**Kick-off: six-axis robot arm for antenna calibration**

Our customer rents calibration stations to survey firms. Each station tilts and turns a satellite receiver through programmed positions, outdoors, for days at a time. Units are hired out, rained on, hosed down, returned and sent out again, often by people who have not seen one before. The customer wants a six-axis industrial arm that bolts to its existing cabinet. We plan 500 a year.

**Performance**
- Reach 711 mm from the base axis to the wrist centre.
- Payload 5 kg in total at the tool flange, receiver and mount included, with its centre up to 70 mm beyond the flange.
- Repeatability ±0.05 mm.
- Every joint reaches at least 300°/s.
- The base turns at least ±150° and the wrist bends at least ±100°.
- Sealed to IP67 in use.
- No load may drop when power fails, and position must be known when power returns.

**Size and mass**
- Two people carry it: 35 kg at most, receiver included.
- Stations stand close together, so no link may be wider than 230 mm.

**Fixed interfaces**
- Cabinet top: four M10 bolts on a 160 mm square.
- Controller: 200 V, 1,000 W supply. Its cable ends in a size 16B rectangular connector and must enter at the rear of the base.
- Tool flange: ISO 9409-1-31.5-4-M5.
- Receiver: cordless, 1 kg, 153 mm across, with a 5/8-11 thread.
- Some hirers fit other tools. They need 5 bar air through a 4 mm hose, and 24 V signals, near the wrist.

**Handling and service**
- The receiver comes off by hand and goes back in the same orientation.
- Depot staff should be able to replace wear parts without disturbing the wiring.

**Cost**
- Build cost of 9,000 dollars or less, without controller and receiver.

Processes and suppliers are open.

---

**What the stretched arm asks of each joint**

The worst static case is the arm stretched level with 5 kg (49 N) centred 70 mm beyond the flange. I divide the reach into 40 mm from the base axis to the shoulder, a 330 mm upper arm and a 340 mm forearm set off by 25 mm: 40 + 330 + √(340² + 25²) = 711 mm. The flange stands 80 mm beyond the wrist centre.

The payload then loads:
- the shoulder, J2, with 49 × 0.821 = 40 N m
- the elbow, J3, with 49 × 0.491 = 24 N m
- the wrist bend, J5, with 49 × 0.150 = 7.4 N m, and the forearm roll, J4, with the same when the wrist is bent square.

The arm's own weight adds about 46 N m at J2, an estimate to be confirmed by weighing. J2 therefore needs about 86 N m, and it governs the layout.

**Gearing that does not lose the position**

One arcminute of backlash at the base moves the flange by 0.00029 × 791 = 0.23 mm, over four times the repeatability limit. Ordinary planetary gearboxes lose on that. I use strain wave reducers on all six axes, each with its own crossed roller output bearing.

| Joint | Motor and total ratio | Static need, N m | Rated / peak, N m | Speed |
|---|---|---|---|---|
| J1 | 400 W, 80:1 | none | 51 / 127 | 350°/s |
| J2 | 400 W, 100:1 | about 86 | 87 / 204 | 350°/s |
| J3 | 200 W, 80:1 | about 35 | 40 / 96 | 400°/s |
| J4 | 100 W, 80:1 | under 8 | 18 / 44 | 450°/s |
| J5 | 100 W, 80:1 | under 8 | 12 / 30 | 450°/s |
| J6 | 60 W, 50:1 | none on axis | 6.7 / 18 | 720°/s |

J2's motor gives 1.27 × 100 = 127 N m before losses, or 89 at 70% efficiency. Its brake holds 1.3 × 100 = 130 N m. Every motor has a spring-applied brake and an absolute encoder, so no resting joint drops in a power cut. Four AA cells keep the turn counts.

**A shoulder that fits in 230 mm**

The J2 reducer is 46 mm long and its motor 112. Placed end to end outside the arm, they leave 72 mm for the arm, its second bearing and the harness. I put the motor inside the joint instead. It starts in the arm's hub, between two turret cheeks, and reaches through a hollow stub into the near one. The reducer drives against the far cheek, and a 6816 bearing on the stub carries the near side. The shoulder is 204 mm wide.

The stub's bore is 74 mm and the motor 60 mm square, which leaves 7 mm beside the middle of each flat. The cables, 5.5 mm at most, pass there.

At peak torque each of the eight M8 output screws carries 204 / (0.021 × 8) = 1,214 N. At a friction of 0.15 that needs 8.1 kN of clamp, or 221 MPa in the thread.

**Motors kept back from the wrist**

With J2 this close to its rating, mass far out is expensive. The J3 motor lies across the upper arm, 148 mm nearer the shoulder than the elbow axis, and drives through a belt. That saves 1.2 × 9.81 × 0.148 = 1.7 N m at J2. J5 is driven the same way from 105 mm behind the wrist.

J6 has no room for a standard motor. A 40 mm frame is 88 mm long and its reducer 30, together 118 mm, while the whole wrist from the back of its ball to the flange face is 117. I build a frameless motor into a turned housing that slides into the wrist.

The J6 output has six M3 screws on a 14 mm circle. At 18 N m they need 18 / (0.007 × 6 × 0.15) = 2.9 kN each, or 568 MPa. That takes class 12.9 screws, which the parts list must still name. This is a hard-worked joint, so a 3 mm dowel at 13 mm radius backs it up.

**Cables inside, through the joints**

An outside harness would snag in transport and hosing. Inside, J1 and J4 need open centres, so their motors stand to one side and drive hollow reducers by belt. The 18 mm trunk passes an acetal tube of 24 mm bore in J1, and the 12 mm forearm bundle one of 16 mm bore in J4. Tie mounts hold the harness between joints, and a loop in the near cheek pays out as J2 swings.

A valve in the forearm feeds an air coupling beside a signal socket on top. It exhausts into the arm, so a one-way vent in the rear plate lets that air out. A valve with a return spring would fall back in a power cut, and an air-driven gripper would let go. This one latches, and a non-return valve in the base nipple shuts in the air behind it. The signal cable has eight cores for the socket and two for the valve's coils. Ten cores of 0.8 mm make a bundle of 3.8 × 0.8 = 3.0 mm, which fits in the 4 mm cable. Before a hose is loosened, the supply is taken off the nipple and the valve is switched on with the coupling open, to let the air out.

**Castings for 500 a year**

The six structural bodies and their covers are A356 aluminium, sand cast, milled and painted. Iron would add 1.7 kg for each kilogram of aluminium it replaces, and 3.6 kg of castings would use up the mass allowance. Milling from solid wastes most of the block and cannot easily reach the closed cavities. Pressure dies would need a tool for each of eleven shapes, and their solid cores could not be drawn from the bodies' hollows. Sand cores can form them, and the cost aim favours cheap patterns.

For the bodies, the process asks for a parting on the arm's middle plane, 1.2° of draft, walls of about 5 mm and 2.5 mm of stock on most milled faces. Bearing, seal and reducer seats are then bored.

The cost aim also decides the sharing of parts: one motor type for J1 and J2, one for J4 and J5, two kinds of motor pulley for four belts, and one forearm cover for both sides. Motor plates are laser-cut steel, with slots that tension the belts.

**Keeping water out**

Each turning joint has one or two lip seals. They run on steel wear sleeves at J1 and J4, where the spigots are cast, and elsewhere on hard-anodised 6061 or the reducers' steel. A worn sleeve can be replaced without scrapping a casting. Covers close on 1 mm NBR gaskets squeezed to 0.8.

**Stops for a drive at full torque**

A lug on the turret meets a buffered post at 100 mm radius, about 171° from centre. Peak drive torque gives 127 / 0.1 = 1,270 N. Acting about 7.25 mm above the face that the post stands on, that bends the post's 12 mm steel bush to 1,270 × 7.25 / 133 = 69 MPa, with the section of its M8 screw left out. Urethane buffers stop J2, J3 and J5. J4 and J6 turn past a full turn and have no stops. The stops are meant for peak torque or a released brake; a crash into them at full speed is a repair. They must still catch the arm, and that need is missed: the payload alone brings 0.5 × 5 × (0.861 × 6.1)² = 69 J to the J1 post, so lug, post and buffers have to be resized for the loaded arm at full speed, which may cost some travel. The model that follows doesn't have these larger stops yet, and its release waits for them.

**A receiver that goes back the same way**

A black aluminium disc screws to the stainless tool flange. The 5 mm pin between them is pressed into the disc, with retaining compound, so that it doesn't stay behind in the flange. In the flange it would stand 7 mm proud, and other tools would need a hole for it. The 16 mm rod stands on a 44 mm collar in that disc, and a key pin admits it one way only. A thumb screw with a cone point enters a seat set 0.5 mm high and so draws the collar down. On the rod's own thread the receiver has no key, and a hand could turn it there. A 9.5 mm lock nut under the receiver, on a thread that runs on 12.5 mm below it, makes that a job for a spanner.

**Building and servicing it**

The turret, with its J1 reducer, goes onto the base, and the J1 drive is fitted from below. The upper arm follows. The first part of the harness is laid while the hub is still open, and then the J2 drive slides in from the far side. The forearm and elbow are joined on the bench and set into the arm. The J3, J4 and J5 drives and the wrist follow, then the J6 motor, already built and wired. The remaining harness, covers and base plates close the arm.

The cells sit behind a lid on the rear plate. The J3 and J5 belts lie under side covers held by six and seven screws. With its belt off, such a joint has no brake and can fall on the fitter's hands. So the receiver or tool comes off first, and the upper arm is driven to lean 45° forward, with forearm and wrist hanging down. There they may settle by a few degrees but can't fall. The elbow then stands 305 + 330 × cos 45° = 538 mm above the cabinet, and forearm and flange need 340 + 80 = 420. Labels on both covers say so.

**Check against the brief**

- Reach: met, 711 mm.
- Payload: to be tested. On estimated weights J2 needs about 86 N m of its rated 87, which is almost no margin. If weighing brings it over 87, the arm must be lightened or the J2 drive enlarged. A hirer who adds the receiver and its mount on top of 5 kg asks about 96 N m, over the rating though under the peak, so a label must count them in.
- Repeatability: to be tested.
- Speed: the slowest joints are rated at 350°/s. At the joints' rated speeds the motors turn at 4,700 to 6,000 rpm, which they bear only for the length of a move. J2's reducer takes 5,833 rpm at its input, which its maker must confirm. Full-load speed is to be tested.
- Travel: met, ±170° at the base and ±120° at the wrist, of which the resized stops may take no more than 20° at either end. At 120° upward, with the thumb screw turned toward the forearm, its head has no clearance over the pad on top. With the receiver's mount fitted, the controller must end that move at 115°, where the head clears by more than 6 mm; the model doesn't have this limit yet.
- IP67: to be tested, with the base plug latched and both tool ports connected or plugged. The one-way vent lets no air in when a warm arm cools under a hose, so a membrane vent must be added. Rust is open: outside screws must become stainless, or zinc-flake coated where the J6 output needs class 12.9, and the bare or blackened steel at the J3, J5 and J6 seals plated.
- Power failure: met for the arm's joints at rest, whose brakes exceed the static loads, at J2 by 130 − 86 = 44 N m. At full speed downward the payload alone brings J2 0.5 × 5 × (0.821 × 6.1)² = 63 J, and the arm would sink 63 / 44 = 1.4 rad. The drives must brake it on stored energy, or J2 needs a stronger brake. The air valve loses power too, but it latches, and the air behind it is shut in. Air leaks in time, so how long an air-driven gripper holds its load is to be tested, and one that leaks too fast must hold it by itself. Cell life is to be tested.
- Mass: 28.8 kg by estimate, within 35; to be weighed.
- Width: met, 204 mm at the widest link.
- Supply: 200 V met; 1,000 W to be tested. The motors total 1,260 W, and J2 alone takes 86 × 6.1 = 525 W at the joint, or 750 W at 70% efficiency, when it lifts a stretched load at full speed. The controller must be set to limit combined moves.
- Cabinet, connector, flange, receiver, air and signal interfaces: met, with 11 mm holes on a 160 mm square, a 16B socket at the rear, four M5 on 31.5 mm, a 5/8-11 thread, 4 mm hose and 24 V. With the receiver's disc off, its pin goes too, and the flange has the open hole of its standard.
- Receiver removal by hand, one orientation: met while the receiver stays on its rod. Once unscrewed from the rod, it has no key, but the lock nut leaves that to someone with a spanner.
- Wear parts without disturbing wiring: missed. It holds for the J3 and J5 belts, and for the cells but for their own lead, which moves with the holder. The J1 and J4 belts run round the cable tubes, so the harness must be drawn back, and joint seals need the joint opened. J1 work also means unbolting the robot from its cabinet. Question to the customer: may the J1 and J4 belts and the joint seals wait for a workshop overhaul, where the harness is drawn back?
- Cost: not costed; quotes must be summed against the 9,000 dollars before release. Sand casting, laser-cut plates and shared parts serve it.

Two further risks are mine. The J3, J5 and J6 reducers are compact builds made for robot makers, not catalogue outlines, so their supply must be secured early. Harness life under repeated twisting in J1 and J4 also has to be tested.

design.py (build123d, millimetres) builds the pieces and their assembly, and ends with product, the parts list, where each made piece names the folder of its shop programs. Its other words: bodies: what moves as one, the first standing still; joins: how the copies of a body hold; joints: a tree, each at 0 in the pose drawn; couples: gears, screws, belts and cables; cables: drawn only; order: each copy with the way it comes from, and how far; show: about six seconds of the product at work; stands: false if it is held, hung or bolted down; mounted: what a wall, door or bench holds; yearly: how many are made in a year; spec: the ratings, loads, sizes and flows of such a product; drives: what moves each axis; tools: tool points with their payload; unit: two parts of one bought reducer or screw. Part 1 of 4:

FILE: design.py
"""Six-axis bench robot, 711 mm reach and 5 kg payload, carrying a survey antenna."""

import math
from bisect import bisect
from collections import namedtuple
from functools import cache, wraps
from itertools import accumulate
from types import SimpleNamespace as Sizes

from build123d import *


Bolts = namedtuple("Bolts", "circle count m start")
UP, DOWN, FAR, NEAR, BACK, FRONT = map(Vector, [(0, 0, 1), (0, 0, -1), (0, 1, 0), (0, -1, 0), (1, 0, 0), (-1, 0, 0)])
PITCH = {2: 0.4, 2.5: 0.45, 3: 0.5, 4: 0.7, 5: 0.8, 6: 1, 8: 1.25}
CLEAR = {2: 2.4, 2.5: 2.9, 3: 3.4, 4: 4.5, 5: 5.5, 6: 6.6, 8: 9, 10: 11}
HEAD = {2: (3.8, 1.5), 2.5: (4.5, 2), 3: (5.5, 2.5), 4: (7, 3), 5: (8.5, 4), 6: (10, 5), 8: (13, 6)}  # ISO 4762: head and key

# ---- Axes and pose
J2_X, J2_Z = -40, 305
ARM_LENGTH, ELBOW_OFFSET, FOREARM_LENGTH, FLANGE_Z = 330, 25, 340, 80
LEAN, TILT = 38, 23  # upper arm and tool axis, back from upright
J2_FORWARD, J2_BACK, J5_SWING = 130, 70, 120

# ---- Foundry and fits
WALL, COVER_WALL, STOCK = 5, 4, 2.5
DRAFT = math.tan(math.radians(1.2))  # all castings part at y = 0
PRINT = 22  # length of the core prints
PLAY, TIGHT, GRIP, LEAD = 0.04, 0.04, 0.03, 0.5  # off a pilot, on a pressed shaft, off a bearing's seat, lead-in chamfer
GASKET, GASKET_GAP = 1, 0.8
COVER_SEAT, COVER_BOSS, COVER_SINK = 4, 10, 6  # M3 cover screws: grip, boss and counterbore
MARK_WIDE, MARK_DEEP, MARK_LONG = 1, 0.6, 9  # witness marks at the J4 seam; those of J2, J3, J5 and J6 are like them
MARK_DOT = 1.5  # a drilled dot, where no cutter reaches
NOTCH, NOTCH_OUT = 2, 0.4  # and at the J1 seam a round notch, its centre outside the barrel

# The J3, J5 and J6 reducers are compact builds, as their makers supply them to robot makers, and no catalogue's outline
FRAME_60 = dict(frame=60, flange=6, relief=11, pilot=50, pilot_high=3, bolts=Bolts(70, 4, 5, 45), shaft=14, shaft_long=30, key=5, key_top=9, rotor=33, brake=26, encoder=20, cap=50)
FRAME_40 = dict(frame=40, flange=5, relief=8, pilot=30, pilot_high=2.5, bolts=Bolts(46, 4, 4, 45), shaft=8, shaft_long=25, key=3, key_top=5.2, rotor=20, brake=23, encoder=17, cap=36)
MOTORS = {400: Sizes(stator=66, **FRAME_60), 200: Sizes(stator=48, **FRAME_60), 100: Sizes(stator=48, **FRAME_40)}
SOCKET_HIGH, SOCKET_WIDE, SOCKET_LONG = 6, 20, 14
UNITS = {
    1: Sizes(body=85, long=36, flange=110, flange_z=(24, 36), flex=62, ridge=3, case=Bolts(77, 12, 4, 15), out=Bolts(102, 12, 4, 15), depth=9, shaft=40, bore=28, nose=12.5, hub=Bolts(34, 4, 3, 45), tube=Bolts(42, 3, 3, 0)),
    4: Sizes(body=60, long=34, flange=80, flange_z=(24, 34), flex=43, ridge=2, case=Bolts(52, 12, 3, 15), out=Bolts(73, 12, 3, 15), depth=10.5, shaft=30, bore=19, nose=16, hub=Bolts(24.5, 4, 2.5, 45), tube=Bolts(30, 3, 3, 90)),
    2: Sizes(body=86, body_z=44, long=46, flange=107, flange_z=(0, 10), flex=62, ridge=3.5, ridge_z=37, cup=31, case=Bolts(96, 12, 5, 15), out=Bolts(42, 8, 8, 22.5), depth=13, centre=20, spigot=67, cap=2, cam=(1, 10)),
    3: Sizes(body=64, body_z=29, long=31, flange=80, flange_z=(0, 8), flex=51, ridge=3, ridge_z=24, cup=19, case=Bolts(72, 12, 4, 15), out=Bolts(36, 8, 5, 22.5), depth=11, centre=14, spigot=56, cap=4.5, cam=(1, 8), shaft=22, nose=7.5, hub=Bolts(14, 4, 3, 45)),
    5: Sizes(body=50, body_z=15.5, long=24.5, flange=62, flange_z=(3.5, 14), flex=42, ridge=2, ridge_z=12, cup=14, case=Bolts(56, 10, 3, 18), out=Bolts(22, 8, 4, 22.5), depth=9, centre=8, spigot=44, cap=2, cam=(0.5, 7), shaft=17, nose=4, hub=Bolts(9, 4, 2.5, 45)),
    6: Sizes(body=41, snout=46, body_z=29.5, long=30, flange=60, flange_z=(3, 10), flex=35, ridge=2, ridge_z=22, cup=21, case=Bolts(53, 8, 3, 22.5), out=Bolts(14, 6, 3, 0), depth=8, centre=8, spigot=0, cap=0, cam=(3.5, 9.5)),
}
BEARINGS = {"6816": (80, 100, 10), "6810": (50, 65, 7), "6706": (30, 37, 4), "686": (6, 13, 5)}
SEALS = {1: (145, 170, 8), 2: (95, 110, 7), 3: (64, 74, 5), 4: (68, 80, 5), 5: (42, 50, 4), 6: (35, 42, 4)}
NEAR_SEALS = {2: (80, 100, 7), 3: (55, 65, 5), 5: (35, 42, 4)}  # in front of the support bearings
WEAR, WEAR_SLEEVES = 0.28, {1: 12, 4: 5.5}  # wall and length of the steel sleeves on the cast spigots, on which these seals run
SLIDE_FIT = 0.05  # off a stub in its bearing, before 0.025 of hard anodising makes the seal's track
FLOAT = 0.3  # end play of a support bearing on its stub

# ---- Belt stages, all
HTD_5M = Sizes(pitch=5, line=0.57, groove=3.2, deep=2.2, flank=7, tip=0.5, face=11, belt=9, back=1.2, rim=1.5, hub=25, hub_long=9, set_screw=(4, 5), pilot=2)
HTD_3M = Sizes(pitch=3, line=0.38, groove=2, deep=1.3, tip=0, face=8, belt=6, back=0.8, rim=1, hub=16, hub_long=8, set_screw=(3, 4), pilot=2)
STAGES = {
    1: Sizes(kind=HTD_5M, motor=400, small=20, large=32, centres=46.5, plate=5, screw=4),
    3: Sizes(kind=HTD_5M, motor=200, small=20, large=20, centres=150, plate=5, screw=4),
    4: Sizes(kind=HTD_3M, motor=100, small=25, large=40, centres=42.1, plate=4, screw=3),
    5: Sizes(kind=HTD_3M, motor=100, small=25, large=25, centres=105, plate=4, screw=3),
}
RIM_OVER, PULLEY_PILOT, SPACER, SLIDE = 2.2, 1.5, 30, 3
TIP_RUN_OUT = 0.02  # the radius of a tooth's tip ends this far outside the turned diameter

# ---- Base
FOOT, FOOT_HIGH, FOOT_CORNER, FOOT_BOLTS, FOOT_BLEND = 190, 15, 14, 160, 26
FOOT_SEAT = 22  # takes an ISO 7089 washer for M10
FOOT_PIN, FOOT_PIN_AT = (6, 8), (62, 84)  # two blind dowel holes from below, on a diagonal
BARREL, SEAM_Z, SEAM_GAP = 180, 154, 1
DECK_UNDER, DECK_SEAT, DECK_TOP, DECK_HOLE = 157, 166, 168, 48
BOX_X, BOX_HALF, BOX_LOW, BOX_HIGH, BOX_BEVEL, BOX_RIM, BOX_BLEND = 133, 61, 12, 152, 17, 12, 20
REAR_PLATE = 4
REAR_SCREWS = [(s * y, z) for s in (1, -1) for y, z in [(54, 19), (55, 84), (53, 131), (20, 146), (18, 18.5)]]
WELL, WELL_DEEP, BOTTOM_PLATE, BOTTOM_BOLTS, BOTTOM_BOSS = 184, 6, 4, Bolts(168, 12, 4, 15), 10
STOP_X, STOP_D, STOP_HIGH = 100, 18, 12
STOP_BUSH, STOP_SPIGOT = 12, 4  # the bush stands in a bore, which takes the blow
STOP_BOSS, STOP_BOSS_LOW = 20, SEAM_Z - 27  # takes the post's screw
PLUG_Z, PLUG_HOLES, PLUG_WINDOW, PLUG_FLANGE = 49, (103, 32), (82, 35), (113, 43, 4)  # size 16B bulkhead housing
HOOD_X, HOOD_END, HOOD, GLAND_END = 160, 212, (93.5, 38), 247
HOOD_SWELL = (42, 110)  # the hood thickens toward its gland: from this height, along an arc of this radius
CONDUIT, CONDUIT_BEND, CONDUIT_SWEEP, CONDUIT_ROLL = 33, 85, 75, 58
NIPPLE_AT, EARTH_AT = (26, 130), (-26, 130)
VENT_AT = (0, 130)
LID_Z, LID, LID_WINDOW, LID_SCREWS, LID_THICK = 96, (84, 46), (62, 35), 73, 2
HOLDER, HOLDER_SCREWS, CELL = (58, 32, 33), 30, (14.3, 50.3)
BOARD, BOARD_CORNER, BOARD_X, BOARD_HOLES, STANDOFF, BOARD_THICK = (62, 84), 3, -30, (54, 76), 14, 1.6
GRIP_POSTS, GRIP_DROP, GRIP_THICK, GROMMET = [(-55, 14), (-55, -14)], 80, 3, (18, 22, 26)  # holds the harness under J1

# ---- Turret
CHEEK_R, CHEEK_Y, CHEEK_BEVEL, CHEEK_GAP = 77, 102, 19, 58
RING_TOP, CONE_Z, CONE_SLOPE, CONE_BLEND = 207, 190, 0.66, 40
CHEEK_SPLIT, CHEEK_LEDGE = 70, 209  # the far cheek's cover
TURRET_DECK, TURRET_HOLE = 210, 88
CHEEK_BORE, OUTPUT_BOLTS = 111, Bolts(121, 12, 5, 15)
LEDGE_SCREWS = [(-62, 222), (50, 222)]  # the cover's two lowest
SHOULDER_SCREWS = [(J2_X + 70.5 * math.cos(math.radians(a)), J2_Z + 70.5 * math.sin(math.radians(a))) for a in (10, 65, 120, 180)] + LEDGE_SCREWS
TURRET_FLOOR = [(-130, 161, 6), (-56, 222.5, 20), (-36, 223, 20), (8, 237, 30), (112, 250, 6), (112, 402, 6), (-136, 402, 6)]
LUG = [(-107, 156.5, 2), (-84, 156.5, 2), (-84, 184, 2), (-107, 172, 5)]
LUG_HALF = 6.5
HAND_HOLE = [(-22, 214.5, 3), (42, 214.5, 4), (42, 233, 4), (10, 231, 10), (-22, 221.5, 3)]  # through the far cheek to the harness, under the cover
TURRET_TIE, TURRET_EARTH = (31, 33, 220.5), (-42, 219)
CHEEK_PAD = (18, 12, 2.5)  # on top of the near cheek, with the J2 witness mark
BUFFER_Y = 40  # beside the far cheek, which backs the J2 buffers

# ---- Upper arm: x toward its back, z from J2 to J3
ARM_SIDE = [(0, 0, 76), (-424, 150, 500), (0, ARM_LENGTH, 51.5), (-543, 200, -500), (-85, 83, -40)]
NECK_HALF, ARM_HALF, STEP_FROM, STEP_TO, ARM_EDGE = 56, 91, 115, 141, 8
ARM_SPLIT, ARM_GAP, FORK_SEAT, FORK_POCKET = 73, 48, 59, 81
ARM_FLOOR = [(-64, 126, 6), (-12, 230, 14), (32, 230, 6), (90, 207, 6), (90, 400, 6), (-70, 400, 6)]
ARM_WINDOW = [(-31, 147, 14), (65, 147, 14), (59, 240, 200), (44, 312, 8), (-35, 312, 8), (-31, 235, 200)]
ARM_SCREWS = [(-35, 150), (-36, 249), (-43, 318), (44.5, 335), (58.5, 248), (68.5, 149)]
HUB_SEAT, HUB_WEB, HUB_PILOT, HUB_STUB = 24, 12, 88, -40
J3_MOTOR_X, J3_MOTOR_Y = 24, 54
ARM_TIES = [(-17, -42, 162), (6, -FORK_SEAT, 246)]
J3_MARK = 28  # degrees over the forearm's line, on the far side

# ---- Elbow housing, about J3: rows are x, half width, height over and under the J4 axis, and how square above and below
ELBOW_SEAM, ELBOW_HALF, ELBOW_BOSS = -88, 46, 42
ELBOW_ROWS = [(-96, 46, 46, 46, 2, 2), (-88, 46, 46, 46.5, 2, 2), (-80, 46, 46, 53, 2, 2.3), (-70, 46, 46, 63, 2, 3), (-58, 46, 46, 68.5, 2, 4.5), (-44, 46, 46, 69, 2, 6), (0, 46, 45.5, 69, 2, 6), (84, 46, 44.5, 69, 2, 6)]
ELBOW_BACK = (-116, -22, 188)  # centre and radius of the crowned back
CAP_X, CAP_SLANT, CAP_SCREWS = 48, 8, [(s * y, z) for s in (1, -1) for y, z in [(20, 58), (35, -33)]]
J4_SEAT, BULKHEAD, J4_SPIGOT, BULKHEAD_HOLE = -78, 8, 6, 38
J3_WALL = 6
ELBOW_TIE = (-16, -40)  # its pillar, on the J4 motor plate

# ---- Forearm, about the wrist centre: rows are x, half width, half height, and how square
FOREARM_ROWS = [(-40, 42, 5, 3), (-39, 56, 10, 4), (-34, 65, 20, 5), (-25, 68.5, 30, 5), (-13, 70, 36, 5), (0, 70, 39, 5), (20, 70, 42, 5), (60, 70, 46, 5), (110, 70, 48, 5), (155, 65, 47, 4.3), (194, 55.5, 45.5, 3.3), (208, 51, 45, 2.6), (232, 46.5, 45.3, 2.1), (258, 46, 46, 2)]
FORE_SEAM = FOREARM_LENGTH + ELBOW_SEAM - 0.8
FORE_SPLIT, FORE_GAP, FORE_STEP, FORE_SEAT = 42, 34, 207.5, 40
FORE_FLOOR = [(-58, -66, 6), (84, -66, 6), (57, -24, 20), (57, 24, 20), (84, 66, 6), (-58, 66, 6)]
FORE_WINDOW = [(76, -34, 10), (150, -34, 60), (188, -27, 10), (188, 27, 10), (150, 34, 60), (76, 34, 10)]
FORE_SCREWS = [(-36, 0)] + [(x, s * z) for x, z in [(20, 33), (109, 39), (194, 32)] for s in (1, -1)]
J5_MOTOR_Y, VALVE_Y, PULLEY_ROOM = 39.5, 34, (31, 66.8)
FORE_TIES, J6_COUPLER_X = [(168, -14, -6), (44, -FORE_SPLIT, 0)], 69
TOOL_X, TOOL_Z, TOOL_PLATE, TOOL_SCREWS, TOOL_WINDOW = 175, 45, (50, 38, 3), (40, 28), (34, 18)
COUPLING_X, SOCKET_X = -10, 8
FORE_PAD = (82, 14, 28, 48.6)  # on top, behind the fork: x, length, reach to the near side, and top
VALVE, VALVE_AT, VALVE_SCREWS = (44, 22, 15), (157, -15), [(-12, -6), (12, -6)]

# ---- Wrist, along the tool axis
WRIST_R, WRIST_MOUTH, WRIST_TOP, WRIST_HALF, WRIST_BOSS = 37, 31.5, 38, 32.5, 26
J5_HEADS = 25.2
J6_SEAT, J6_CASE, J6_FLOOR, J6_STATOR, J6_SHIELD = 41, 44, (1, 9), 38, 32
J6_SHAFT, J6_ENDS, J6_FLAT, J6_ROTOR, J6_STACK = 8, (-13.5, 51), 2.5, 20, (13.5, 27.5)
J6_TURNS, J6_SHOULDER = (34, 2.5), 37  # the end turns stand 2 off the floor and the bearing plate, and 1.5 off the wall
J6_BRAKE, J6_ENCODER, J6_BOLTS = (32, 11), (30, 8), Bolts(25, 3, 2, 90)
J6_SLEEVE, J6_PILOT, J6_PLATE, J6_END_PLAY, J6_LIP = 42, 8, 40.6, 0.2, 1
J6_PILOT_PLAY = 0.08  # off the housing's pilot, which swells as the bearing plate is pressed in
J6_LEADS, J6_BUSH, J6_EARTH_AT = 18, (4.5, 8, 4), (18.5, 225)  # the leads' way through the floor, and radius and angle of the earth screw
J6_HUB_FLOOR, J6_DISC_FLOOR = 2, 2  # from the shaft's ends to the heads of its draw screws
KEY_PIN, OUTPUT_PIN = (3, 8), -13  # the dowel between the J6 output and the tool flange
# ISO 9409-1-31.5-4-M5: 40 h8 outside, 20 H7 recess, one 5 H7 pin hole
FLANGE, FLANGE_RECESS, FLANGE_BOLTS, FLANGE_PIN, FLANGE_FLOOR = 40, 20, Bolts(31.5, 4, 5, 45), 5, 3

# ---- Antenna and its mount
DISC, DISC_Z, DISC_SEAT, THUMB_Z = 62, (69, 95), 86, 86.5
ROD, ROD_THREAD = 16, (15.875, 25.4 / 11, 16)  # 5/8-11 UNC survey thread; its end seats in the receiver's insert
ROD_TENON, ROD_FOOT, ROD_COLLAR, ROD_PIN, THUMB_SCREW = 15, 82, (44, 3), 18, 30
ROD_DIMPLE, ROD_DRAW = 6, 0.5  # a 90 degree seat, set high, so that the thumb screw's cone draws the collar down
ANTENNA_Z, RADOME_Z, ANTENNA_TOP = 169, 202, 281
ROD_NUT = (23.8, 9.5)  # 5/8-11 lock nut under the receiver: across flats and height
ROD_THREAD_LOW = ANTENNA_Z - ROD_NUT[1] - 3  # the thread runs on below the nut, so that it can be backed off


# ---- Frames and patterns
def frame(point, way):
    """A place whose z axis points along way."""
    way = Vector(way)
    return Plane(point, FAR if abs(way.X) > 0.9 else BACK - way * way.X, way).location


def spot(place, x=0, y=0, z=0):
    return (place * Pos(x, y, z)).position


def ring(place, bolts, z=0):
    return [spot(place * Rot(0, 0, bolts.start + 360 * k / bolts.count), bolts.circle / 2, 0, z) for k in range(bolts.count)]


def grid(place, wide, high, z=0):
    return [spot(place, a * wide / 2, b * high / 2, z) for a in (1, -1) for b in (1, -1)]


def on_side(points, y):
    return [Vector(x, y, z) for x, z in points]


def side(y):
    return Plane((0, y, 0), BACK, NEAR)


def across(x):
    return Plane((x, 0, 0), FAR, BACK)


HERE = Location()
ARM = Pos(J2_X, 0, J2_Z) * Rot(0, LEAN, 0)
ELBOW = Pos(spot(ARM, z=ARM_LENGTH))
FORE = ELBOW * Pos(-FOREARM_LENGTH, 0, ELBOW_OFFSET)
WRIST = FORE * Rot(0, TILT, 0)
J2_AXIS = Pos(J2_X, 0, J2_Z)

ADAPTER, ADAPTER_PILOT = 9, 5  # J2 motor adapter
J1_UNIT = Pos(0, 0, DECK_SEAT)
J2_UNIT = frame((0, HUB_SEAT + ADAPTER, 0), FAR)
J3_UNIT = frame((0, FORK_SEAT + UNITS[3].flange_z[1], 0), NEAR)
J4_UNIT = frame((J4_SEAT, 0, ELBOW_OFFSET), FRONT)
J5_UNIT = frame((0, FORE_SEAT + UNITS[5].flange_z[1], 0), NEAR)
J6_UNIT = Pos(0, 0, J6_SEAT - UNITS[6].flange_z[0])
J3_IN_ARM = Pos(0, 0, ARM_LENGTH) * J3_UNIT
J4_IN_FORE = Pos(FOREARM_LENGTH, 0, -ELBOW_OFFSET) * J4_UNIT
J2_FACE, J3_FACE, J5_FACE = (spot(place, z=UNITS[j].long).Y for j, place in [(2, J2_UNIT), (3, J3_UNIT), (5, J5_UNIT)])
J6_FACE = spot(J6_UNIT, z=UNITS[6].long).Z

J1_MOTOR = Pos(STAGES[1].centres, 0, DECK_UNDER - SPACER - STAGES[1].plate)
J2_MOTOR = frame((0, HUB_SEAT - ADAPTER_PILOT, 0), FAR)
J3_MOTOR = frame((J3_MOTOR_X, J3_MOTOR_Y, ARM_LENGTH - math.sqrt(STAGES[3].centres ** 2 - J3_MOTOR_X ** 2)), FAR)
J4_MOTOR = frame((J4_SEAT + BULKHEAD + SPACER + STAGES[4].plate, 0, ELBOW_OFFSET - STAGES[4].centres), FRONT)
J5_MOTOR = frame((STAGES[5].centres, J5_MOTOR_Y, 0), FAR)
J2_BEARING, J3_BEARING, J5_BEARING = CHEEK_GAP + NEAR_SEALS[2][2], ELBOW_HALF - NEAR_SEALS[3][2], WRIST_HALF - NEAR_SEALS[5][2]  # from the middle to their faces behind the seals
J4_POSTS = (150, 210, 270, 330)  # the pillars of the J4 motor plate stand between the reducer's screws, at these angles
PLATES = {  # outline, screw slots and the slots' direction, about the motor shaft
    1: ([(-30, -46, 5), (10, -46, 5), (30, -29, 5), (30, 29, 5), (10, 46, 5), (-30, 46, 5)], [(x, y) for x in (-18, 2) for y in (38, -38)], 0),
    3: ([(-45, -45, 8), (30, -45, 5), (30, 30, 5), (-45, 30, 8)], [(-38, 17), (-38, -17), (-16, -37), (18, -37)], 90),
    4: ([(-21, 20, 3), (-21, -16, 6), (-28, -23, 4), (-28, -61, 5), (-7, -75, 5), (7, -75, 5), (28, -61, 5), (28, -48, 4), (21, -39, 6), (21, 20, 3)],
        [(p.X, p.Y - STAGES[4].centres) for p in (spot(Rot(0, 0, a), UNITS[4].case.circle / 2) for a in J4_POSTS)], 90),
    5: ([(-21, -32, 5), (21, -32, 5), (21, 32, 5), (-21, 32, 5)], [(x, y) for x in (-8, 8) for y in (27, -27)], 0),
}
J3_STUB, J3_STUB_BOLTS = Sizes(flange=72, thick=5, pilot=NEAR_SEALS[3][0], bore=44), Bolts(63, 6, 4, 0)
J5_STUB, J5_STUB_BOLTS = Sizes(flange=50, thick=3, pilot=NEAR_SEALS[5][0], bore=24), Bolts(42, 4, 3, 45)
J2_STUB = Sizes(collar=84, thick=2, bore=74)
OUTPUT_PLATE = Sizes(rim=130, thick=7, hat=104, web=9, room=88)
TUBES = {1: Sizes(d=27, bore=24, flange=50, long=86), 4: Sizes(d=18, bore=16, flange=38, long=79)}
TUBE_FLANGE = 3
O_RINGS, O_CORD, O_GROOVE = (54, 76), 1.5, (2, 1.15)
BUFFERS = {"J2": (16, 6), "J3 front": (20, 16), "J3 back": (16, 10), "J5": (10, 10)}
J3_STOPS, J5_STOP = (-23, 239), 123  # the buffers are met square, 3 degrees beyond the ranges
TIE_MOUNT, TIE_SEAT, TIE_SLOT, TIE_BAND = (20, 11, 6), 2.5, (9, 4), (4.8, 1.2)  # screw-down mounts and their cable ties
COUPLER, COUPLER_PORTS, COUPLER_SEAT = (24, 22, 15), (6.5, 10.5), 9  # the plugs of the J6 leads

REAR = frame((BOX_X + GASKET_GAP, 0, 0), BACK)  # the rear plate's inner face: x across, y up
LID_PLACE = REAR * Pos(0, LID_Z, REAR_PLATE + GASKET_GAP)
GRIP_PLACE = Pos(0, 0, DECK_UNDER - GRIP_DROP - GRIP_THICK)
BOTTOM = Pos(0, 0, WELL_DEEP - GASKET_GAP - BOTTOM_PLATE)
BOARD_PLACE = BOTTOM * Pos(BOARD_X, 0, STANDOFF)
BOTTOM_SCREWS = ring(HERE, BOTTOM_BOLTS)
CAP_SEAT = Pos(CAP_X, 0, 0) * Rot(0, -CAP_SLANT, 0) * frame((0, 0, 0), BACK)
TOOL_SEAT = Pos(TOOL_X, 0, TOOL_Z)
VALVE_PLACE = frame((VALVE_AT[0], VALVE_Y, VALVE_AT[1]), FAR) * Rot(0, 0, 180)
J3_STUB_PLACE, J5_STUB_PLACE = frame((0, -FORK_SEAT, ARM_LENGTH), NEAR), frame((0, -FORE_SPLIT, 0), NEAR)
# A tie mount's place is its screw, with x along the bundle.
TURRET_MOUNT = frame(TURRET_TIE, FAR) * Rot(0, 0, 180)
ARM_MOUNTS = [frame(p, NEAR) * Rot(0, 0, 90) for p in ARM_TIES]
ELBOW_PILLAR = J4_MOTOR * Pos(*ELBOW_TIE) * Rot(180, 0, 0)
ELBOW_MOUNT = ELBOW_PILLAR * Pos(0, 0, SPACER) * Rot(0, 0, 205)
FORE_MOUNTS = [frame(p, NEAR) * Rot(0, 0, 180) for p in FORE_TIES]
COUPLER_PLACE = frame((J6_COUPLER_X, -FORE_SPLIT, 0), NEAR)


def slots(joint, place, z=0):
    return [spot(place, x, y, z) for x, y in PLATES[joint][1]]


def pair(place, apart, z=0):
    return [spot(place, s * apart / 2, 0, z) for s in (1, -1)]


# ---- Outlines and bodies
def outline(circles, inset=0):
    """The closed line that runs anticlockwise round circles (x, y, r) like a belt; a negative r is a hollow."""
    rings, runs, edges = [(Vector(x, y), r - inset) for x, y, r in circles], [], []
    for (a, ra), (b, rb) in zip(rings, rings[1:] + rings[:1]):
        angle = math.atan2((b - a).Y, (b - a).X) - math.acos((ra - rb) / (b - a).length)
        out = Vector(math.cos(angle), math.sin(angle))
        runs.append((a + out * ra, b + out * rb))
    for (p, q), (after, _) in zip(runs, runs[1:] + runs[:1]):
        edges += [Edge.make_line(p, q), Edge.make_tangent_arc(q, q - p, after)]
    return Wire(edges)


def rounded(corners, inset=0, least=3):
    """The circles of a polygon with corners (x, y, radius), given anticlockwise."""
    circles = []
    for before, (x, y, r), after in zip(corners[-1:] + corners[:-1], corners, corners[1:] + corners[:1]):
        u, v = ((Vector(p[0] - x, p[1] - y)).normalized() for p in (before, after))
        hand = math.copysign(1, v.cross(u).Z)
        r = max(r - hand * inset, least) if inset else r
        centre = Vector(x, y) + (u + v).normalized() * ((r + hand * inset) / math.sin(math.radians(abs(u.get_angle(v))) / 2))
        circles.append((centre.X, centre.Y, hand * r))
    return circles


def slab(circles, half, inset=0, edge=0):
    """A side outline drawn out to y = +-half, with draft both ways from the parting."""
    solid = Solid.make_loft([side(y) * outline(circles, inset + abs(y) * DRAFT) for y in (-half, 0, half)], ruled=True)
    return solid.fillet(edge, [e for e in solid.edges() if abs(e.center().Y) > half - 0.01]) if edge else solid


def oblong(x0, x1, z0, z1, r=4):
    return rounded([(x0, z0, r), (x1, z0, r), (x1, z1, r), (x0, z1, r)])


def prism(plane, circles, length):
    return Solid.extrude(plane * Face(outline(circles)), plane.z_dir * length)


def block(x, y, z):
    return Solid.make_box(x[1] - x[0], y[1] - y[0], z[1] - z[0], Plane((x[0], y[0], z[0])))


def spun(points, place=HERE):
    """A body of revolution from its half section (r, z)."""
    return Solid.revolve(Face(Wire.make_polygon([(r, 0, z) for r, z in points])), 360, Axis.Z).moved(place)


def rod(place, d, low, high, taper=0):
    return spun([(0, low), (d / 2, low), (d / 2 - taper * (high - low), high), (0, high)], place)


def creases(shape, angle=20):
    """The edges at which two faces meet at more than this angle."""
    faces = {}
    for face in shape.faces():
        for edge in face.edges():
            faces.setdefault(edge, []).append(face)
    return [e for e, f in faces.items() if len(f) == 2 and abs(f[0].normal_at(e @ 0.5).get_angle(f[1].normal_at(e @ 0.5))) > angle]


def section(x, half, over, under, upper, lower, mid):
    """A flowing outline across x, from an ellipse (2) to nearly square (6), with draft from y = 0."""
    edges = []
    for hand in (1, -1):
        fine = []
        for k in range(401):
            t, (high, power) = k * math.pi / 400, (over, upper) if k < 200 else (under, lower)
            out, rise = abs(math.sin(t)) ** (2 / power) * (0 < k < 400), abs(math.cos(t)) ** (2 / power) * (k != 200)
            fine.append(Vector(x, hand * half * out, mid + (high - half * DRAFT * out * min(1, power - 2)) * math.copysign(rise, math.cos(t))))
        run = [0, *accumulate((b - a).length for a, b in zip(fine, fine[1:]))]
        marks = [(bisect(run, s := run[-1] * k / 16) - 1, s) for k in range(1, 16)]
        points = [fine[0], *(fine[i] + (fine[i + 1] - fine[i]) * ((s - run[i]) / (run[i + 1] - run[i])) for i, s in marks), fine[-1]]
        ways = [Vector(0, way * hand, -DRAFT).normalized() * (run[-1] / 16) for way in (1, -1)]
        edges.append(Edge.make_spline(points, ways, parameters=list(range(17)), scale=False))
    return Wire(edges)


def lofted(rows, count, mid=0):
    """A smooth body along x, through evenly spaced sections on curves that never overshoot the rows."""
    steps = [math.hypot(b[0] - a[0], max(abs(v - u) for u, v in zip(a[2:4], b[2:4]))) + abs(b[1] - a[1]) / 3 for a, b in zip(rows, rows[1:])]
    rates = [[(v - u) / h for u, v in zip(a, b)] for a, b, h in zip(rows, rows[1:], steps)]
    slopes = [rates[0], *([2 * p * q / (p + q) if p * q > 0 else 0 for p, q in zip(a, b)] for a, b in zip(rates, rates[1:])), rates[-1]]
    sections = []
    for i in range(count):
        s, k = i * sum(steps) / (count - 1), 0
        while k < len(steps) - 1 and s > steps[k]:
            s, k = s - steps[k], k + 1
        t, h = s / steps[k], steps[k]
        row = [(1 + 2 * t) * (1 - t) ** 2 * a + t * (1 - t) ** 2 * h * p + t * t * (3 - 2 * t) * b + t * t * (t - 1) * h * q for a, b, p, q in zip(rows[k], rows[k + 1], slopes[k], slopes[k + 1])]
        sections.append(section(*row, mid))
    return Solid.make_loft(sections)


# ---- Machined features. Each cuts the part that is being built and is noted for that piece's programs.
OPEN_PIECES = []


def piece(build):
    """Builds a piece once, and hands its machined features on as piece.cuts."""
    @cache
    @wraps(build)
    def built(*sizes):
        OPEN_PIECES.append([])
        part = build(*sizes)
        part.cuts = OPEN_PIECES.pop()
        return part
    return built


def cut(solids, **feature):
    add(solids, mode=Mode.SUBTRACT)
    OPEN_PIECES[-1].append(Sizes(solids=solids if isinstance(solids, list) else [solids], **feature))


def faced(name, floor, way, wide, long, high, corner=0):
    """A flat floor over a rectangle; with a corner radius, a pocket."""
    place = frame(floor, way)
    shape = prism(Plane(place), oblong(-wide / 2, wide / 2, -long / 2, long / 2, corner), high) if corner else block((-wide / 2, wide / 2), (-long / 2, long / 2), (0, high)).moved(place)
    cut(shape, kind="pocket" if corner else "face", name=name, at=[Vector(floor)], way=way, wide=wide, long=long, high=high, corner=corner)


def bored(name, floor, way, d, high, fit=False, lead=0, boss=0):
    """A round pocket up from its floor. lead: the height of its chamfered mouth; boss: the diameter left standing in it."""
    solids = [spun([(boss / 2, 0), (d / 2, 0), (d / 2, high), (boss / 2, high)], frame(floor, way))]
    if lead and boss:
        solids.append(spun([(boss / 2 + 1, lead - LEAD - 1), (boss / 2 + 1, lead + 1), (boss / 2 - LEAD - 1, lead + 1)], frame(floor, way)))
    elif lead:
        solids.append(spun([(0, lead - LEAD - 1), (d / 2 - 1, lead - LEAD - 1), (d / 2 + LEAD, lead), (0, lead)], frame(floor, way)))
    cut(solids, kind="bore", name=name, at=[Vector(floor)], way=way, d=d, high=high, fit=fit, lead=lead, boss=boss)


def drill_point(d):
    return d / 2 / math.tan(math.radians(70))


def drilled(name, mouths, way, d, deep, ream=False, jig=False, countersink=0):
    mouth = [(countersink / 2 + 1, 1), (d / 2, (d - countersink) / 2)] if countersink else [(d / 2, 1)]
    shape = [(0, 1), *mouth, (d / 2, -deep), (0, -deep - drill_point(d))]
    cut([spun(shape, frame(p, way)) for p in mouths], kind="ream" if ream else "drill", name=name, at=mouths, way=way, d=d, deep=deep, jig=jig, countersink=countersink)


def tapped(name, mouths, way, m, deep, pitch=None, jig=False):
    pitch = pitch or PITCH[m]
    core, hole = m - pitch, deep + 2 * pitch
    shape = [(0, 1), (m / 2, 1), (m / 2, -deep), (core / 2, -deep), (core / 2, -hole), (0, -hole - drill_point(core))]
    cut([spun(shape, frame(p, way)) for p in mouths], kind="tap", name=name, at=mouths, way=way, m=m, pitch=pitch, deep=deep, hole=hole, jig=jig)


def sunk(name, seats, way, d, high):
    """Counterbores and spot faces, up from their seats."""
    cut([rod(frame(p, way), d, 0, high) for p in seats], kind="sink", name=name, at=seats, way=way, d=d, high=high)


def marked(start, end, way):
    along = end - start
    plane = Plane((start + end) / 2 - way * MARK_DEEP, along, way)
    groove = prism(plane, [(s * along.length / 2, 0, MARK_WIDE / 2) for s in (-1, 1)], 2 * MARK_DEEP)
    cut(groove, kind="mark", name="witness mark", at=[start, end], way=way, d=MARK_WIDE, deep=MARK_DEEP)


def turned(outside, inside=()):
    """Revolves a lathe piece from its outside and inside lines (d, z), each from the low end up; a third figure chamfers that corner."""
    corners = [(p[0] / 2, *p[1:]) for p in [*outside, *reversed(inside or [(0, outside[0][1]), (0, outside[-1][1])])]]
    points = []
    for before, p, after in zip(corners[-1:] + corners[:-1], corners, corners[1:] + corners[:1]):
        at = Vector(p[:2])
        points += [tuple(at + (Vector(q[:2]) - at).normalized() * p[2])[:2] for q in (before, after)] if len(p) > 2 else [p]
    with BuildSketch(Plane.XZ) as half:
        Polygon(*points, align=None)
    revolve(half.sketch, axis=Axis.Z)
    OPEN_PIECES[-1].append(Sizes(kind="turn", points=points))


# ---- Base: the casting as poured is its blank less its core
def box_section(inset=0, crown=0):
    """The rear box seen from behind; crown is the draft of its top and bottom."""
    low, high = [(0, BOX_LOW - crown, 100)][:bool(crown)], [(0, BOX_HIGH + crown, 100)][:bool(crown)]
    return rounded([(-BOX_HALF, BOX_LOW, 5), *low, (BOX_HALF, BOX_LOW, 5), (BOX_HALF, BOX_HIGH - BOX_BEVEL, 5), (BOX_HALF - BOX_BEVEL, BOX_HIGH, 5), *high,
                    (BOX_BEVEL - BOX_HALF, BOX_HIGH, 5), (-BOX_HALF, BOX_HIGH - BOX_BEVEL, 5)], inset)


def box_blend():
    """The fillets where the box leaves the barrel; they run out under its bevels."""
    r, half = BARREL / 2 - 0.1, BOX_HALF - 0.1
    y, eaves = half + BOX_BLEND, BOX_HIGH - BOX_BEVEL + half - 0.5
    x = math.sqrt((r + BOX_BLEND + 0.01) ** 2 - y ** 2)
    plan = [(0, 0, r), (x, -y, -BOX_BLEND), (100, 10 - half, 10), (100, half - 10, 10), (x, y, -BOX_BLEND)]
    roof = rounded([(-r, FOOT_HIGH + 1, 1), (r, FOOT_HIGH + 1, 1), (r, eaves - r, 1), (half - 10, eaves - half + 10, 1), (10 - half, eaves - half + 10, 1), (-r, eaves - r, 1)])
    return prism(Plane.XY, plan, BOX_HIGH) & prism(across(30), roof, 90)


@cache
def base_blank():
    spigot, r = SEALS[1][0] / 2 + 2, BARREL / 2
    with BuildPart() as blank:
        with BuildSketch(Plane.XZ):
            with BuildLine():
                Polyline((r, FOOT_HIGH + FOOT_BLEND), (r, SEAM_Z + 2), (spigot, SEAM_Z + 4), (spigot, DECK_TOP + 8), (0, DECK_TOP + 8), (0, -8), (FOOT, -8), (FOOT, FOOT_HIGH - 3), (r + FOOT_BLEND, FOOT_HIGH))
                RadiusArc((r + FOOT_BLEND, FOOT_HIGH), (r, FOOT_HIGH + FOOT_BLEND), FOOT_BLEND)
            make_face()
        revolve(axis=Axis.Z)
        half, crown = FOOT / 2, FOOT / 2 * DRAFT
        plan = [(-half, -half, FOOT_CORNER), (half, -half, FOOT_CORNER), (half + crown, 0, 100), (half, half, FOOT_CORNER), (-half, half, FOOT_CORNER), (-half - crown, 0, 100)]
        add(prism(Plane.XY.offset(-10), rounded([(x - math.copysign(crown / 2, x), y, c) for x, y, c in plan]), 200), mode=Mode.INTERSECT)
        add([prism(across(30), box_section(crown=BOX_HALF * DRAFT), BOX_X - 22), box_blend()])
        add(spun([(0, BOX_HIGH - 3), (STOP_D / 2 + 4, BOX_HIGH - 3), (STOP_D / 2 + 1, SEAM_Z + 2), (0, SEAM_Z + 2.5)], Pos(STOP_X - 1, 0, 0)))
        add(slab(oblong(-120, BOX_X + 3.5, -4, DECK_TOP + 3.7), 100), mode=Mode.INTERSECT)
    return blank.part


@cache
def base_core():
    r, inner = BARREL / 2 - WALL - 1, SEALS[1][0] / 2 - WALL
    with BuildPart() as core:
        add(spun([(0, -PRINT - 12), (r, -PRINT), (r, SEAM_Z - 22), (inner, SEAM_Z - 7), (inner, DECK_UNDER - STOCK), (DECK_HOLE / 2 - STOCK, DECK_UNDER - STOCK), (DECK_HOLE / 2 - STOCK, DECK_TOP + PRINT), (0, DECK_TOP + PRINT + 4)]))
        add(prism(across(50), box_section(WALL + 0.5), BOX_X - 60))
        add(prism(across(BOX_X - 15), box_section(BOX_RIM, BOX_HALF * DRAFT), PRINT + 20) & slab(oblong(0, BOX_X + PRINT + 3, 0, 160), 70))
        add([spun([(0, WELL_DEEP - STOCK), (BOTTOM_BOSS / 2, WELL_DEEP - STOCK), (BOTTOM_BOSS / 2, 18), (2, 20), (0, 20)], Pos(p)) for p in BOTTOM_SCREWS], mode=Mode.SUBTRACT)
        add(rod(Pos(STOP_X, 0, 0), STOP_BOSS, STOP_BOSS_LOW, SEAM_Z), mode=Mode.SUBTRACT)
    return core.part


def deck_posts(z):
    return slots(1, Pos(STAGES[1].centres, 0, z)) + [Vector(x, y, z) for x, y in GRIP_POSTS]


@piece
def make_base():
    unit = UNITS[1]
    with BuildPart() as base:
        add(base_blank())
        add(base_core(), mode=Mode.SUBTRACT)
        faced("mounting face", (0, 0, 0), DOWN, FOOT + 10, FOOT + 10, 6)
        bored("well for the bottom plate", (0, 0, WELL_DEEP), DOWN, WELL, WELL_DEEP + 1)
        bored("seat of the J1 screws", (0, 0, DECK_UNDER), DOWN, unit.case.circle + 10, 4)
        sunk("seats of the pillars", deck_posts(DECK_UNDER), DOWN, 11, 4)
        drilled("foot bolts", grid(HERE, FOOT_BOLTS, FOOT_BOLTS), DOWN, CLEAR[10], FOOT_HIGH + 3)
        drilled("foot dowels", [Vector(*FOOT_PIN_AT) * s for s in (1, -1)], DOWN, *FOOT_PIN, ream=True)
        tapped("bottom plate screws", [p + UP * WELL_DEEP for p in BOTTOM_SCREWS], DOWN, 4, 8.5)
        faced("deck", (0, 0, DECK_TOP), UP, 156, 156, 6)
        bored("seal track and seam", (0, 0, SEAM_Z), UP, 2 * STOP_X + 26, 20, fit=True, lead=DECK_TOP - SEAM_Z, boss=SEALS[1][0])
        bored("J1 reducer pilot", (0, 0, DECK_SEAT), UP, unit.body, 4, fit=True, lead=DECK_TOP - DECK_SEAT)
        bored("way for the input shaft", (0, 0, DECK_UNDER - 1), UP, DECK_HOLE, 12)
        drilled("J1 reducer screws", ring(J1_UNIT, unit.case), UP, CLEAR[4], DECK_SEAT - DECK_UNDER + 1)
        tapped("pillars of motor plate and harness plate", deck_posts(DECK_TOP), UP, 4, DECK_TOP - DECK_UNDER + 2)
        sunk("stop bush", [Vector(STOP_X, 0, SEAM_Z - STOP_SPIGOT)], UP, STOP_BUSH, STOP_SPIGOT + 1)
        tapped("stop post", [Vector(STOP_X, 0, SEAM_Z - STOP_SPIGOT)], UP, 8, 16)
        sunk("seats of the foot bolts", grid(HERE, FOOT_BOLTS, FOOT_BOLTS, FOOT_HIGH - 2), UP, FOOT_SEAT, 9)
        faced("rear face", (BOX_X, 0, (BOX_LOW + BOX_HIGH) / 2), BACK, 2 * BOX_HALF + 8, BOX_HIGH - BOX_LOW + 8, 6)
        tapped("rear plate screws", [Vector(BOX_X, y, z) for y, z in REAR_SCREWS], BACK, 4, 8.5)
        sunk("witness mark", [Vector(0, -BARREL / 2 - NOTCH_OUT, SEAM_Z - MARK_LONG)], UP, NOTCH, MARK_LONG + 1)
    return base.part


# ---- Turret
@cache
def turret_shape(wall=0):
    """Both cheeks as one body, bevelled, and drawn in toward the ring by a cone."""
    def cheek(y, inset, back):
        return side(y) * outline([(J2_X, J2_Z, CHEEK_R), (-123, 220, -36), (-70, 140, 30), (88 - back, 140, 28), (125 - 0.4 * back, 286, -80)], inset + wall)
    levels = [(0, 0, 0), (CHEEK_Y - CHEEK_BEVEL - 0.4 * wall, 1.8, 12), (CHEEK_Y - wall, 1.8 + CHEEK_BEVEL - 0.6 * wall, 18)]
    foot = BARREL / 2 - 0.3 - 1.2 * wall
    with BuildSketch(Plane.XZ) as cone:
        Polygon((0, SEAM_Z + 6), (foot, SEAM_Z + 6), (foot, CONE_Z), (foot + 220 * CONE_SLOPE, CONE_Z + 220), (0, CONE_Z + 220), align=None)
        fillet([v for v in cone.vertices() if abs(v.Y - CONE_Z) < 0.01], CONE_BLEND + wall)
    with BuildPart() as shape:
        add(Solid.make_loft([cheek(-y, *rest) for y, *rest in levels[:0:-1]] + [cheek(*level) for level in levels], ruled=True))
        fillet([e for e in shape.edges() if abs(abs(e.center().Y) - levels[1][0]) < 0.01], 14 - wall)
        if not wall:
            fillet([e for e in shape.edges() if abs(abs(e.center().Y) - CHEEK_Y) < 0.01], 5)
        revolve(cone.sketch, Axis.Z, mode=Mode.INTERSECT)
    return shape.part


PAD_TOP = J2_Z + CHEEK_R + CHEEK_PAD[2] - 1.5


def cheek_pad():
    """It starts inside the gap, which the core forms, and so it draws from the mould."""
    long, wide, _ = CHEEK_PAD
    rib = slab(oblong(J2_X - long / 2 - 1.3, J2_X + long / 2 + 1.3, PAD_TOP - 12, PAD_TOP + 1.3, 3.5), CHEEK_GAP + wide, edge=1.5)
    return rib & block((-150, 150), (-100, 0), (0, 400))


@cache
def turret_blank():
    r, low = BARREL / 2, SEAM_Z + SEAM_GAP - STOCK
    with BuildPart() as blank:
        with BuildSketch(Plane.XZ):
            with BuildLine():
                Polyline((r - 10, RING_TOP), (0, RING_TOP), (0, low - 1.5), (r - 10, low - 1.5), (r, low + 0.5), (r, RING_TOP - 10))
                RadiusArc((r, RING_TOP - 10), (r - 10, RING_TOP), -10)
            make_face()
        revolve(axis=Axis.Z)
        add(turret_shape())
        add(slab(rounded(LUG), LUG_HALF, edge=1.5))
        add(cheek_pad())
        ledge = [(CHEEK_SPLIT + STOCK, CHEEK_LEDGE + 3, 1), (120, CHEEK_LEDGE + 1.8, 1), (120, 400, 1), (CHEEK_SPLIT + STOCK, 400, 1)]
        add(prism(across(-150), rounded(ledge), 300), mode=Mode.SUBTRACT)
    return blank.part


@cache
def turret_gap(wall=0):
    return slab(rounded(TURRET_FLOOR, -wall), CHEEK_GAP + wall, edge=3 + wall)


@cache
def turret_core():
    seat, axis = spot(J1_UNIT, z=UNITS[1].long).Z, frame((J2_X, 0, J2_Z), FAR)
    bearing, r = BEARINGS["6816"], SEALS[1][1] / 2 - STOCK
    pilot = UNITS[1].flange / 2
    with BuildPart() as core:
        add(turret_shape(WALL))
        add(block((-150, 150), (-120, CHEEK_GAP), (TURRET_DECK, 400)), mode=Mode.INTERSECT)
        add(block((-150, -48), (-CHEEK_GAP - WALL + 1, 120), (200, 400)), mode=Mode.SUBTRACT)
        add(rod(axis, bearing[1] + 14, -J2_BEARING - bearing[2] - 4, 0), mode=Mode.SUBTRACT)
        add(prism(Plane(buffer_places("J2")[1]).offset(-10.5), [(0, 0, 6), (0, 22, 6)], 9), mode=Mode.SUBTRACT)
        x, y, z = TURRET_TIE
        add(prism(side(y), oblong(x - 14, x + 6, z - 6, z + 20, 3), 10.5), mode=Mode.SUBTRACT)
        add(spun([(0, SEAM_Z - PRINT - 12), (r, SEAM_Z - PRINT), (r, SEAM_Z + 14), (r + 2, SEAM_Z + 18), (r + 2, seat - 10), (r - 8, seat + 1), (pilot + 8, seat + 1), (pilot + 5, seat - 3),
                  (pilot - STOCK, seat - 3), (pilot - STOCK, seat - STOCK), (TURRET_HOLE / 2, seat - STOCK), (TURRET_HOLE / 2, TURRET_DECK + 4), (0, TURRET_DECK + 4)]))
        add(turret_gap(WALL), mode=Mode.SUBTRACT)
        add(turret_gap())
        add(rod(axis, bearing[1] - 7, -J2_BEARING - bearing[2] - 7, 0))
        add(spun([(0, -CHEEK_GAP - 6), (bearing[1] / 2 - 4.5, -CHEEK_GAP - 6), (bearing[1] / 2 + 2.5, 1 - CHEEK_GAP), (0, 1 - CHEEK_GAP)], axis))  # lead-in of bearing and seal
        add(Solid.make_loft([side(y) * outline(rounded(HAND_HOLE), (y - CHEEK_SPLIT) * DRAFT) for y in (CHEEK_GAP - 6, CHEEK_SPLIT + PRINT)], ruled=True))
        add(rod(axis, CHEEK_BORE - 2 * STOCK + 1, CHEEK_GAP - 6, CHEEK_SPLIT + PRINT, 2 * DRAFT))
    return core.part


def floor_at(gap, x, y, z):
    """The place on a fork's floor under this point, for a buffer."""
    point, normal = min(gap.find_intersection_points(Axis((x, y, z), DOWN)), key=lambda hit: hit[0].Z)
    return frame(point, -normal)


@cache
def buffer_places(name):
    """Their seats, in the turret, the upper arm and the forearm."""
    high = BUFFERS[name][1]
    if name == "J2":
        return [floor_at(turret_gap(), x, BUFFER_Y, J2_Z) for x in (-72, 36)]
    if name == "J5":  # they meet the J6 reducer's snout
        return [Rot(turn, 0, 0) * Rot(0, J5_STOP - 90, 0) * frame((UNITS[6].snout / 2 + high, 0, 62), FRONT) for turn in (0, 180)]
    # The front one meets the forearm's round neck, the back one the elbow's bulkhead.
    angle, x, way, skin = (J3_STOPS[0], -112, UP, 45.3) if name == "J3 front" else (J3_STOPS[1], -76, DOWN, ELBOW_HALF)
    return [Pos(0, 0, ARM_LENGTH) * Rot(0, angle - LEAN, 0) * frame(Vector(x, 0, ELBOW_OFFSET) - way * (skin + high), way)]


def buffer_pads(*names):
    """A flat seat for each buffer, with a boss behind it for its stud."""
    return [solid for name in names for place in buffer_places(name) for solid in (rod(place, BUFFERS[name][0] + 3, -4.5, 0), rod(place, 12, -11, -1))]


def buffer_holes(*names):
    for place in (place for name in names for place in buffer_places(name)):
        tapped("buffer", [place.position], normal(place), 4, 7, jig=True)


def witness_dot(point, way):
    drilled("witness mark", [Vector(point)], way, MARK_DOT, MARK_DEEP, jig=True)


def normal(place):
    return Plane(place).z_dir


@piece
def make_turret():
    unit, bearing, low = UNITS[1], BEARINGS["6816"], SEAM_Z + SEAM_GAP
    with BuildPart() as turret:
        add(turret_blank())
        add(turret_core(), mode=Mode.SUBTRACT)
        faced("seam", (0, 0, low), DOWN, BARREL + 8, BARREL + 8, 6)
        bored("J1 seal seat", (0, 0, low + SEALS[1][2] + 1), DOWN, SEALS[1][1], 12, fit=True, lead=SEALS[1][2] + 1)
        bored("J1 reducer seat", spot(J1_UNIT, z=unit.long), DOWN, unit.flange, 6, fit=True, lead=3)
        tapped("J1 output screws", ring(J1_UNIT, unit.out, unit.long), DOWN, 4, 9.5)
        faced("cover face", (-20, CHEEK_SPLIT, CHEEK_LEDGE + 92), FAR, 230, 184, 36)
        bored("output plate pilot", (J2_X, CHEEK_GAP - 1, J2_Z), FAR, CHEEK_BORE, 16, fit=True, lead=CHEEK_SPLIT - CHEEK_GAP + 1)
        bored("J2 bearing and seal seat", (J2_X, -J2_BEARING - bearing[2], J2_Z), FAR, bearing[1] - GRIP, J2_BEARING + bearing[2] - CHEEK_GAP + 1, fit=True)
        tapped("output plate screws", ring(frame((J2_X, CHEEK_SPLIT, J2_Z), FAR), OUTPUT_BOLTS), FAR, 5, CHEEK_SPLIT - CHEEK_GAP + 2)
        tapped("cover screws", on_side(SHOULDER_SCREWS, CHEEK_SPLIT), FAR, 3, 8.5)
        sunk("witness mark", [Vector(0, -BARREL / 2 - NOTCH_OUT, low + MARK_LONG / 2)], DOWN, NOTCH, MARK_LONG)
        tapped("earth screw", on_side([TURRET_EARTH], CHEEK_SPLIT), FAR, 4, 8.5)
        tapped("tie mount", [TURRET_MOUNT.position], FAR, 4, 7, jig=True)
        witness_dot((J2_X, -CHEEK_GAP - 3, PAD_TOP), UP)
        buffer_holes("J2")
    return turret.part


def shell(skin, room, screws, way, deep, reliefs=()):
    """A cover as poured: its skin less its room, with a boss for each screw."""
    with BuildPart() as cover:
        add(skin)
        add(room.cut(*[rod(frame(p + way * deep, -way), COVER_BOSS + 4 * DRAFT * deep, 0, deep + 6, 2 * DRAFT) for p in screws]), mode=Mode.SUBTRACT)
        for relief in reliefs:
            add(relief, mode=Mode.SUBTRACT)
    return cover.part


def finish_cover(blank, screws, way, centre, wide, long):
    """Faces a cover's rim, and sinks its screws."""
    add(blank)
    faced("rim", centre, -way, wide, long, 6)
    drilled("screws", screws, -way, CLEAR[3], COVER_SEAT + 1)
    sunk("screw heads", [p + way * COVER_SEAT for p in screws], way, COVER_SINK, 34)


SHOULDER_RIM, ARM_RIM, FORE_RIM = CHEEK_SPLIT + GASKET_GAP, ARM_SPLIT + GASKET_GAP, FORE_SPLIT + GASKET_GAP
RIM_STOCK = 2

@cache
def shoulder_cover_blank():
    def over(y, z):
        return prism(across(-150), rounded([(y, z, 0.5), (125, z + (125 - y) * 2 * DRAFT, 0.5), (125, 400, 0.5), (y, 400, 0.5)]), 300)
    skin = turret_shape() & over(SHOULDER_RIM - RIM_STOCK, CHEEK_LEDGE + 0.5)
    room = turret_shape(COVER_WALL) & over(SHOULDER_RIM - RIM_STOCK - 2, CHEEK_LEDGE + 0.5 + COVER_WALL)
    return shell(skin, room, on_side(SHOULDER_SCREWS, SHOULDER_RIM), FAR, 32)


@piece
def make_shoulder_cover():
    with BuildPart() as cover:
        finish_cover(shoulder_cover_blank(), on_side(SHOULDER_SCREWS, SHOULDER_RIM), FAR, (-20, SHOULDER_RIM, J2_Z - 8), 220, 200)
        bored("room for the output plate", (J2_X, CHEEK_SPLIT + OUTPUT_PLATE.thick + 1.5, J2_Z), NEAR, OUTPUT_PLATE.rim + 2, OUTPUT_PLATE.thick + 2)
    return cover.part


# ---- Upper arm
@cache
def arm_shape(wall=0):
    half = [(NECK_HALF, -100, 6), (NECK_HALF, STEP_FROM, 14), (ARM_HALF, STEP_TO, 16), (ARM_HALF, 410, 6)]
    with BuildPart() as shape:
        add(slab(ARM_SIDE, ARM_HALF + 4, wall))
        add(prism(across(-100), rounded(half + [(-y, z, r) for y, z, r in half[::-1]], wall), 200), mode=Mode.INTERSECT)
        fillet(creases(shape.part), ARM_EDGE - wall)
    return shape.part


@cache
def arm_blank():
    return arm_shape() & block((-100, 100), (-ARM_SPLIT - STOCK, ARM_SPLIT + STOCK), (-100, 400))


@cache
def arm_gap(wall=0):
    return slab(rounded(ARM_FLOOR, -wall), ARM_GAP + wall, edge=3 + wall)


def mount_pad(place, reach=7):
    """The cast seat of a tie mount; it reaches sideways to a wall."""
    return prism(Plane(place).offset(-10), oblong(-7, TIE_MOUNT[0] - 4, -7, reach, 3), 10)


@cache
def arm_core():
    hub, elbow = frame((0, 0, 0), FAR), frame((0, 0, ARM_LENGTH), FAR)
    motor, reach = J3_MOTOR.position, ARM_SPLIT + PRINT
    with BuildPart() as core:
        add(arm_shape(WALL))
        add(block((-100, 100), (8 - ARM_SPLIT, ARM_SPLIT - 8), (-100, ARM_LENGTH - 24)), mode=Mode.INTERSECT)
        add(slab(rounded(ARM_WINDOW), reach, -1))
        add(rod(hub, 116, HUB_SEAT - HUB_WEB, HUB_SEAT + STOCK) + rod(hub, 156, HUB_SEAT - HUB_WEB + 3, HUB_SEAT - 3), mode=Mode.SUBTRACT)
        add([rod(hub, 96, -NECK_HALF, HUB_STUB + STOCK), rod(hub, 122, NECK_HALF - 9, NECK_HALF)], mode=Mode.SUBTRACT)
        shelf = block((-60, 80), (J3_MOTOR_Y - 7, J3_MOTOR_Y + STOCK), (STEP_FROM + 12, 232))
        ways = [oblong(motor.X - 32, motor.X + 32, motor.Z - 33, motor.Z + 32, 3), oblong(motor.X - 38, motor.X, motor.Z - 11.5, motor.Z + 11.5, 2)]
        add(shelf.cut(*[prism(side(70), way, 40) for way in ways]), mode=Mode.SUBTRACT)
        add(rod(elbow, 110, -FORK_SEAT - STOCK, FORK_SEAT + STOCK), mode=Mode.SUBTRACT)
        add([mount_pad(place, reach) for place, reach in zip(ARM_MOUNTS, (30, 7))], mode=Mode.SUBTRACT)
        add([rod(frame(p, way), 9, 0, 45, -2 * DRAFT) for way in (FAR, NEAR) for p in on_side(ARM_SCREWS, way.Y * FORK_SEAT)], mode=Mode.SUBTRACT)
        add(arm_gap(WALL), mode=Mode.SUBTRACT)
        add(arm_gap())
        add(buffer_pads("J3 front", "J3 back"), mode=Mode.SUBTRACT)
        add(spun([(0, -NECK_HALF - PRINT), (36, -NECK_HALF - PRINT), (37.5, -NECK_HALF), (37.5, 0), (HUB_PILOT / 2 - STOCK, 0), (HUB_PILOT / 2 - STOCK, 35), (53, 35), (52.5, NECK_HALF), (51, NECK_HALF + PRINT), (0, NECK_HALF + PRINT)], hub))
        pocket, floor = FORK_POCKET / 2 - 2, FORK_SEAT + STOCK
        add(spun([(0, -reach), (pocket - 1, -reach), (pocket, -floor), (J3_STUB.pilot / 2 - STOCK, -floor), (J3_STUB.pilot / 2 - STOCK, 0),
                  (UNITS[3].body / 2 - STOCK, 0), (UNITS[3].body / 2 - STOCK, floor), (pocket, floor), (pocket - 1, reach), (0, reach)], elbow))
    return core.part
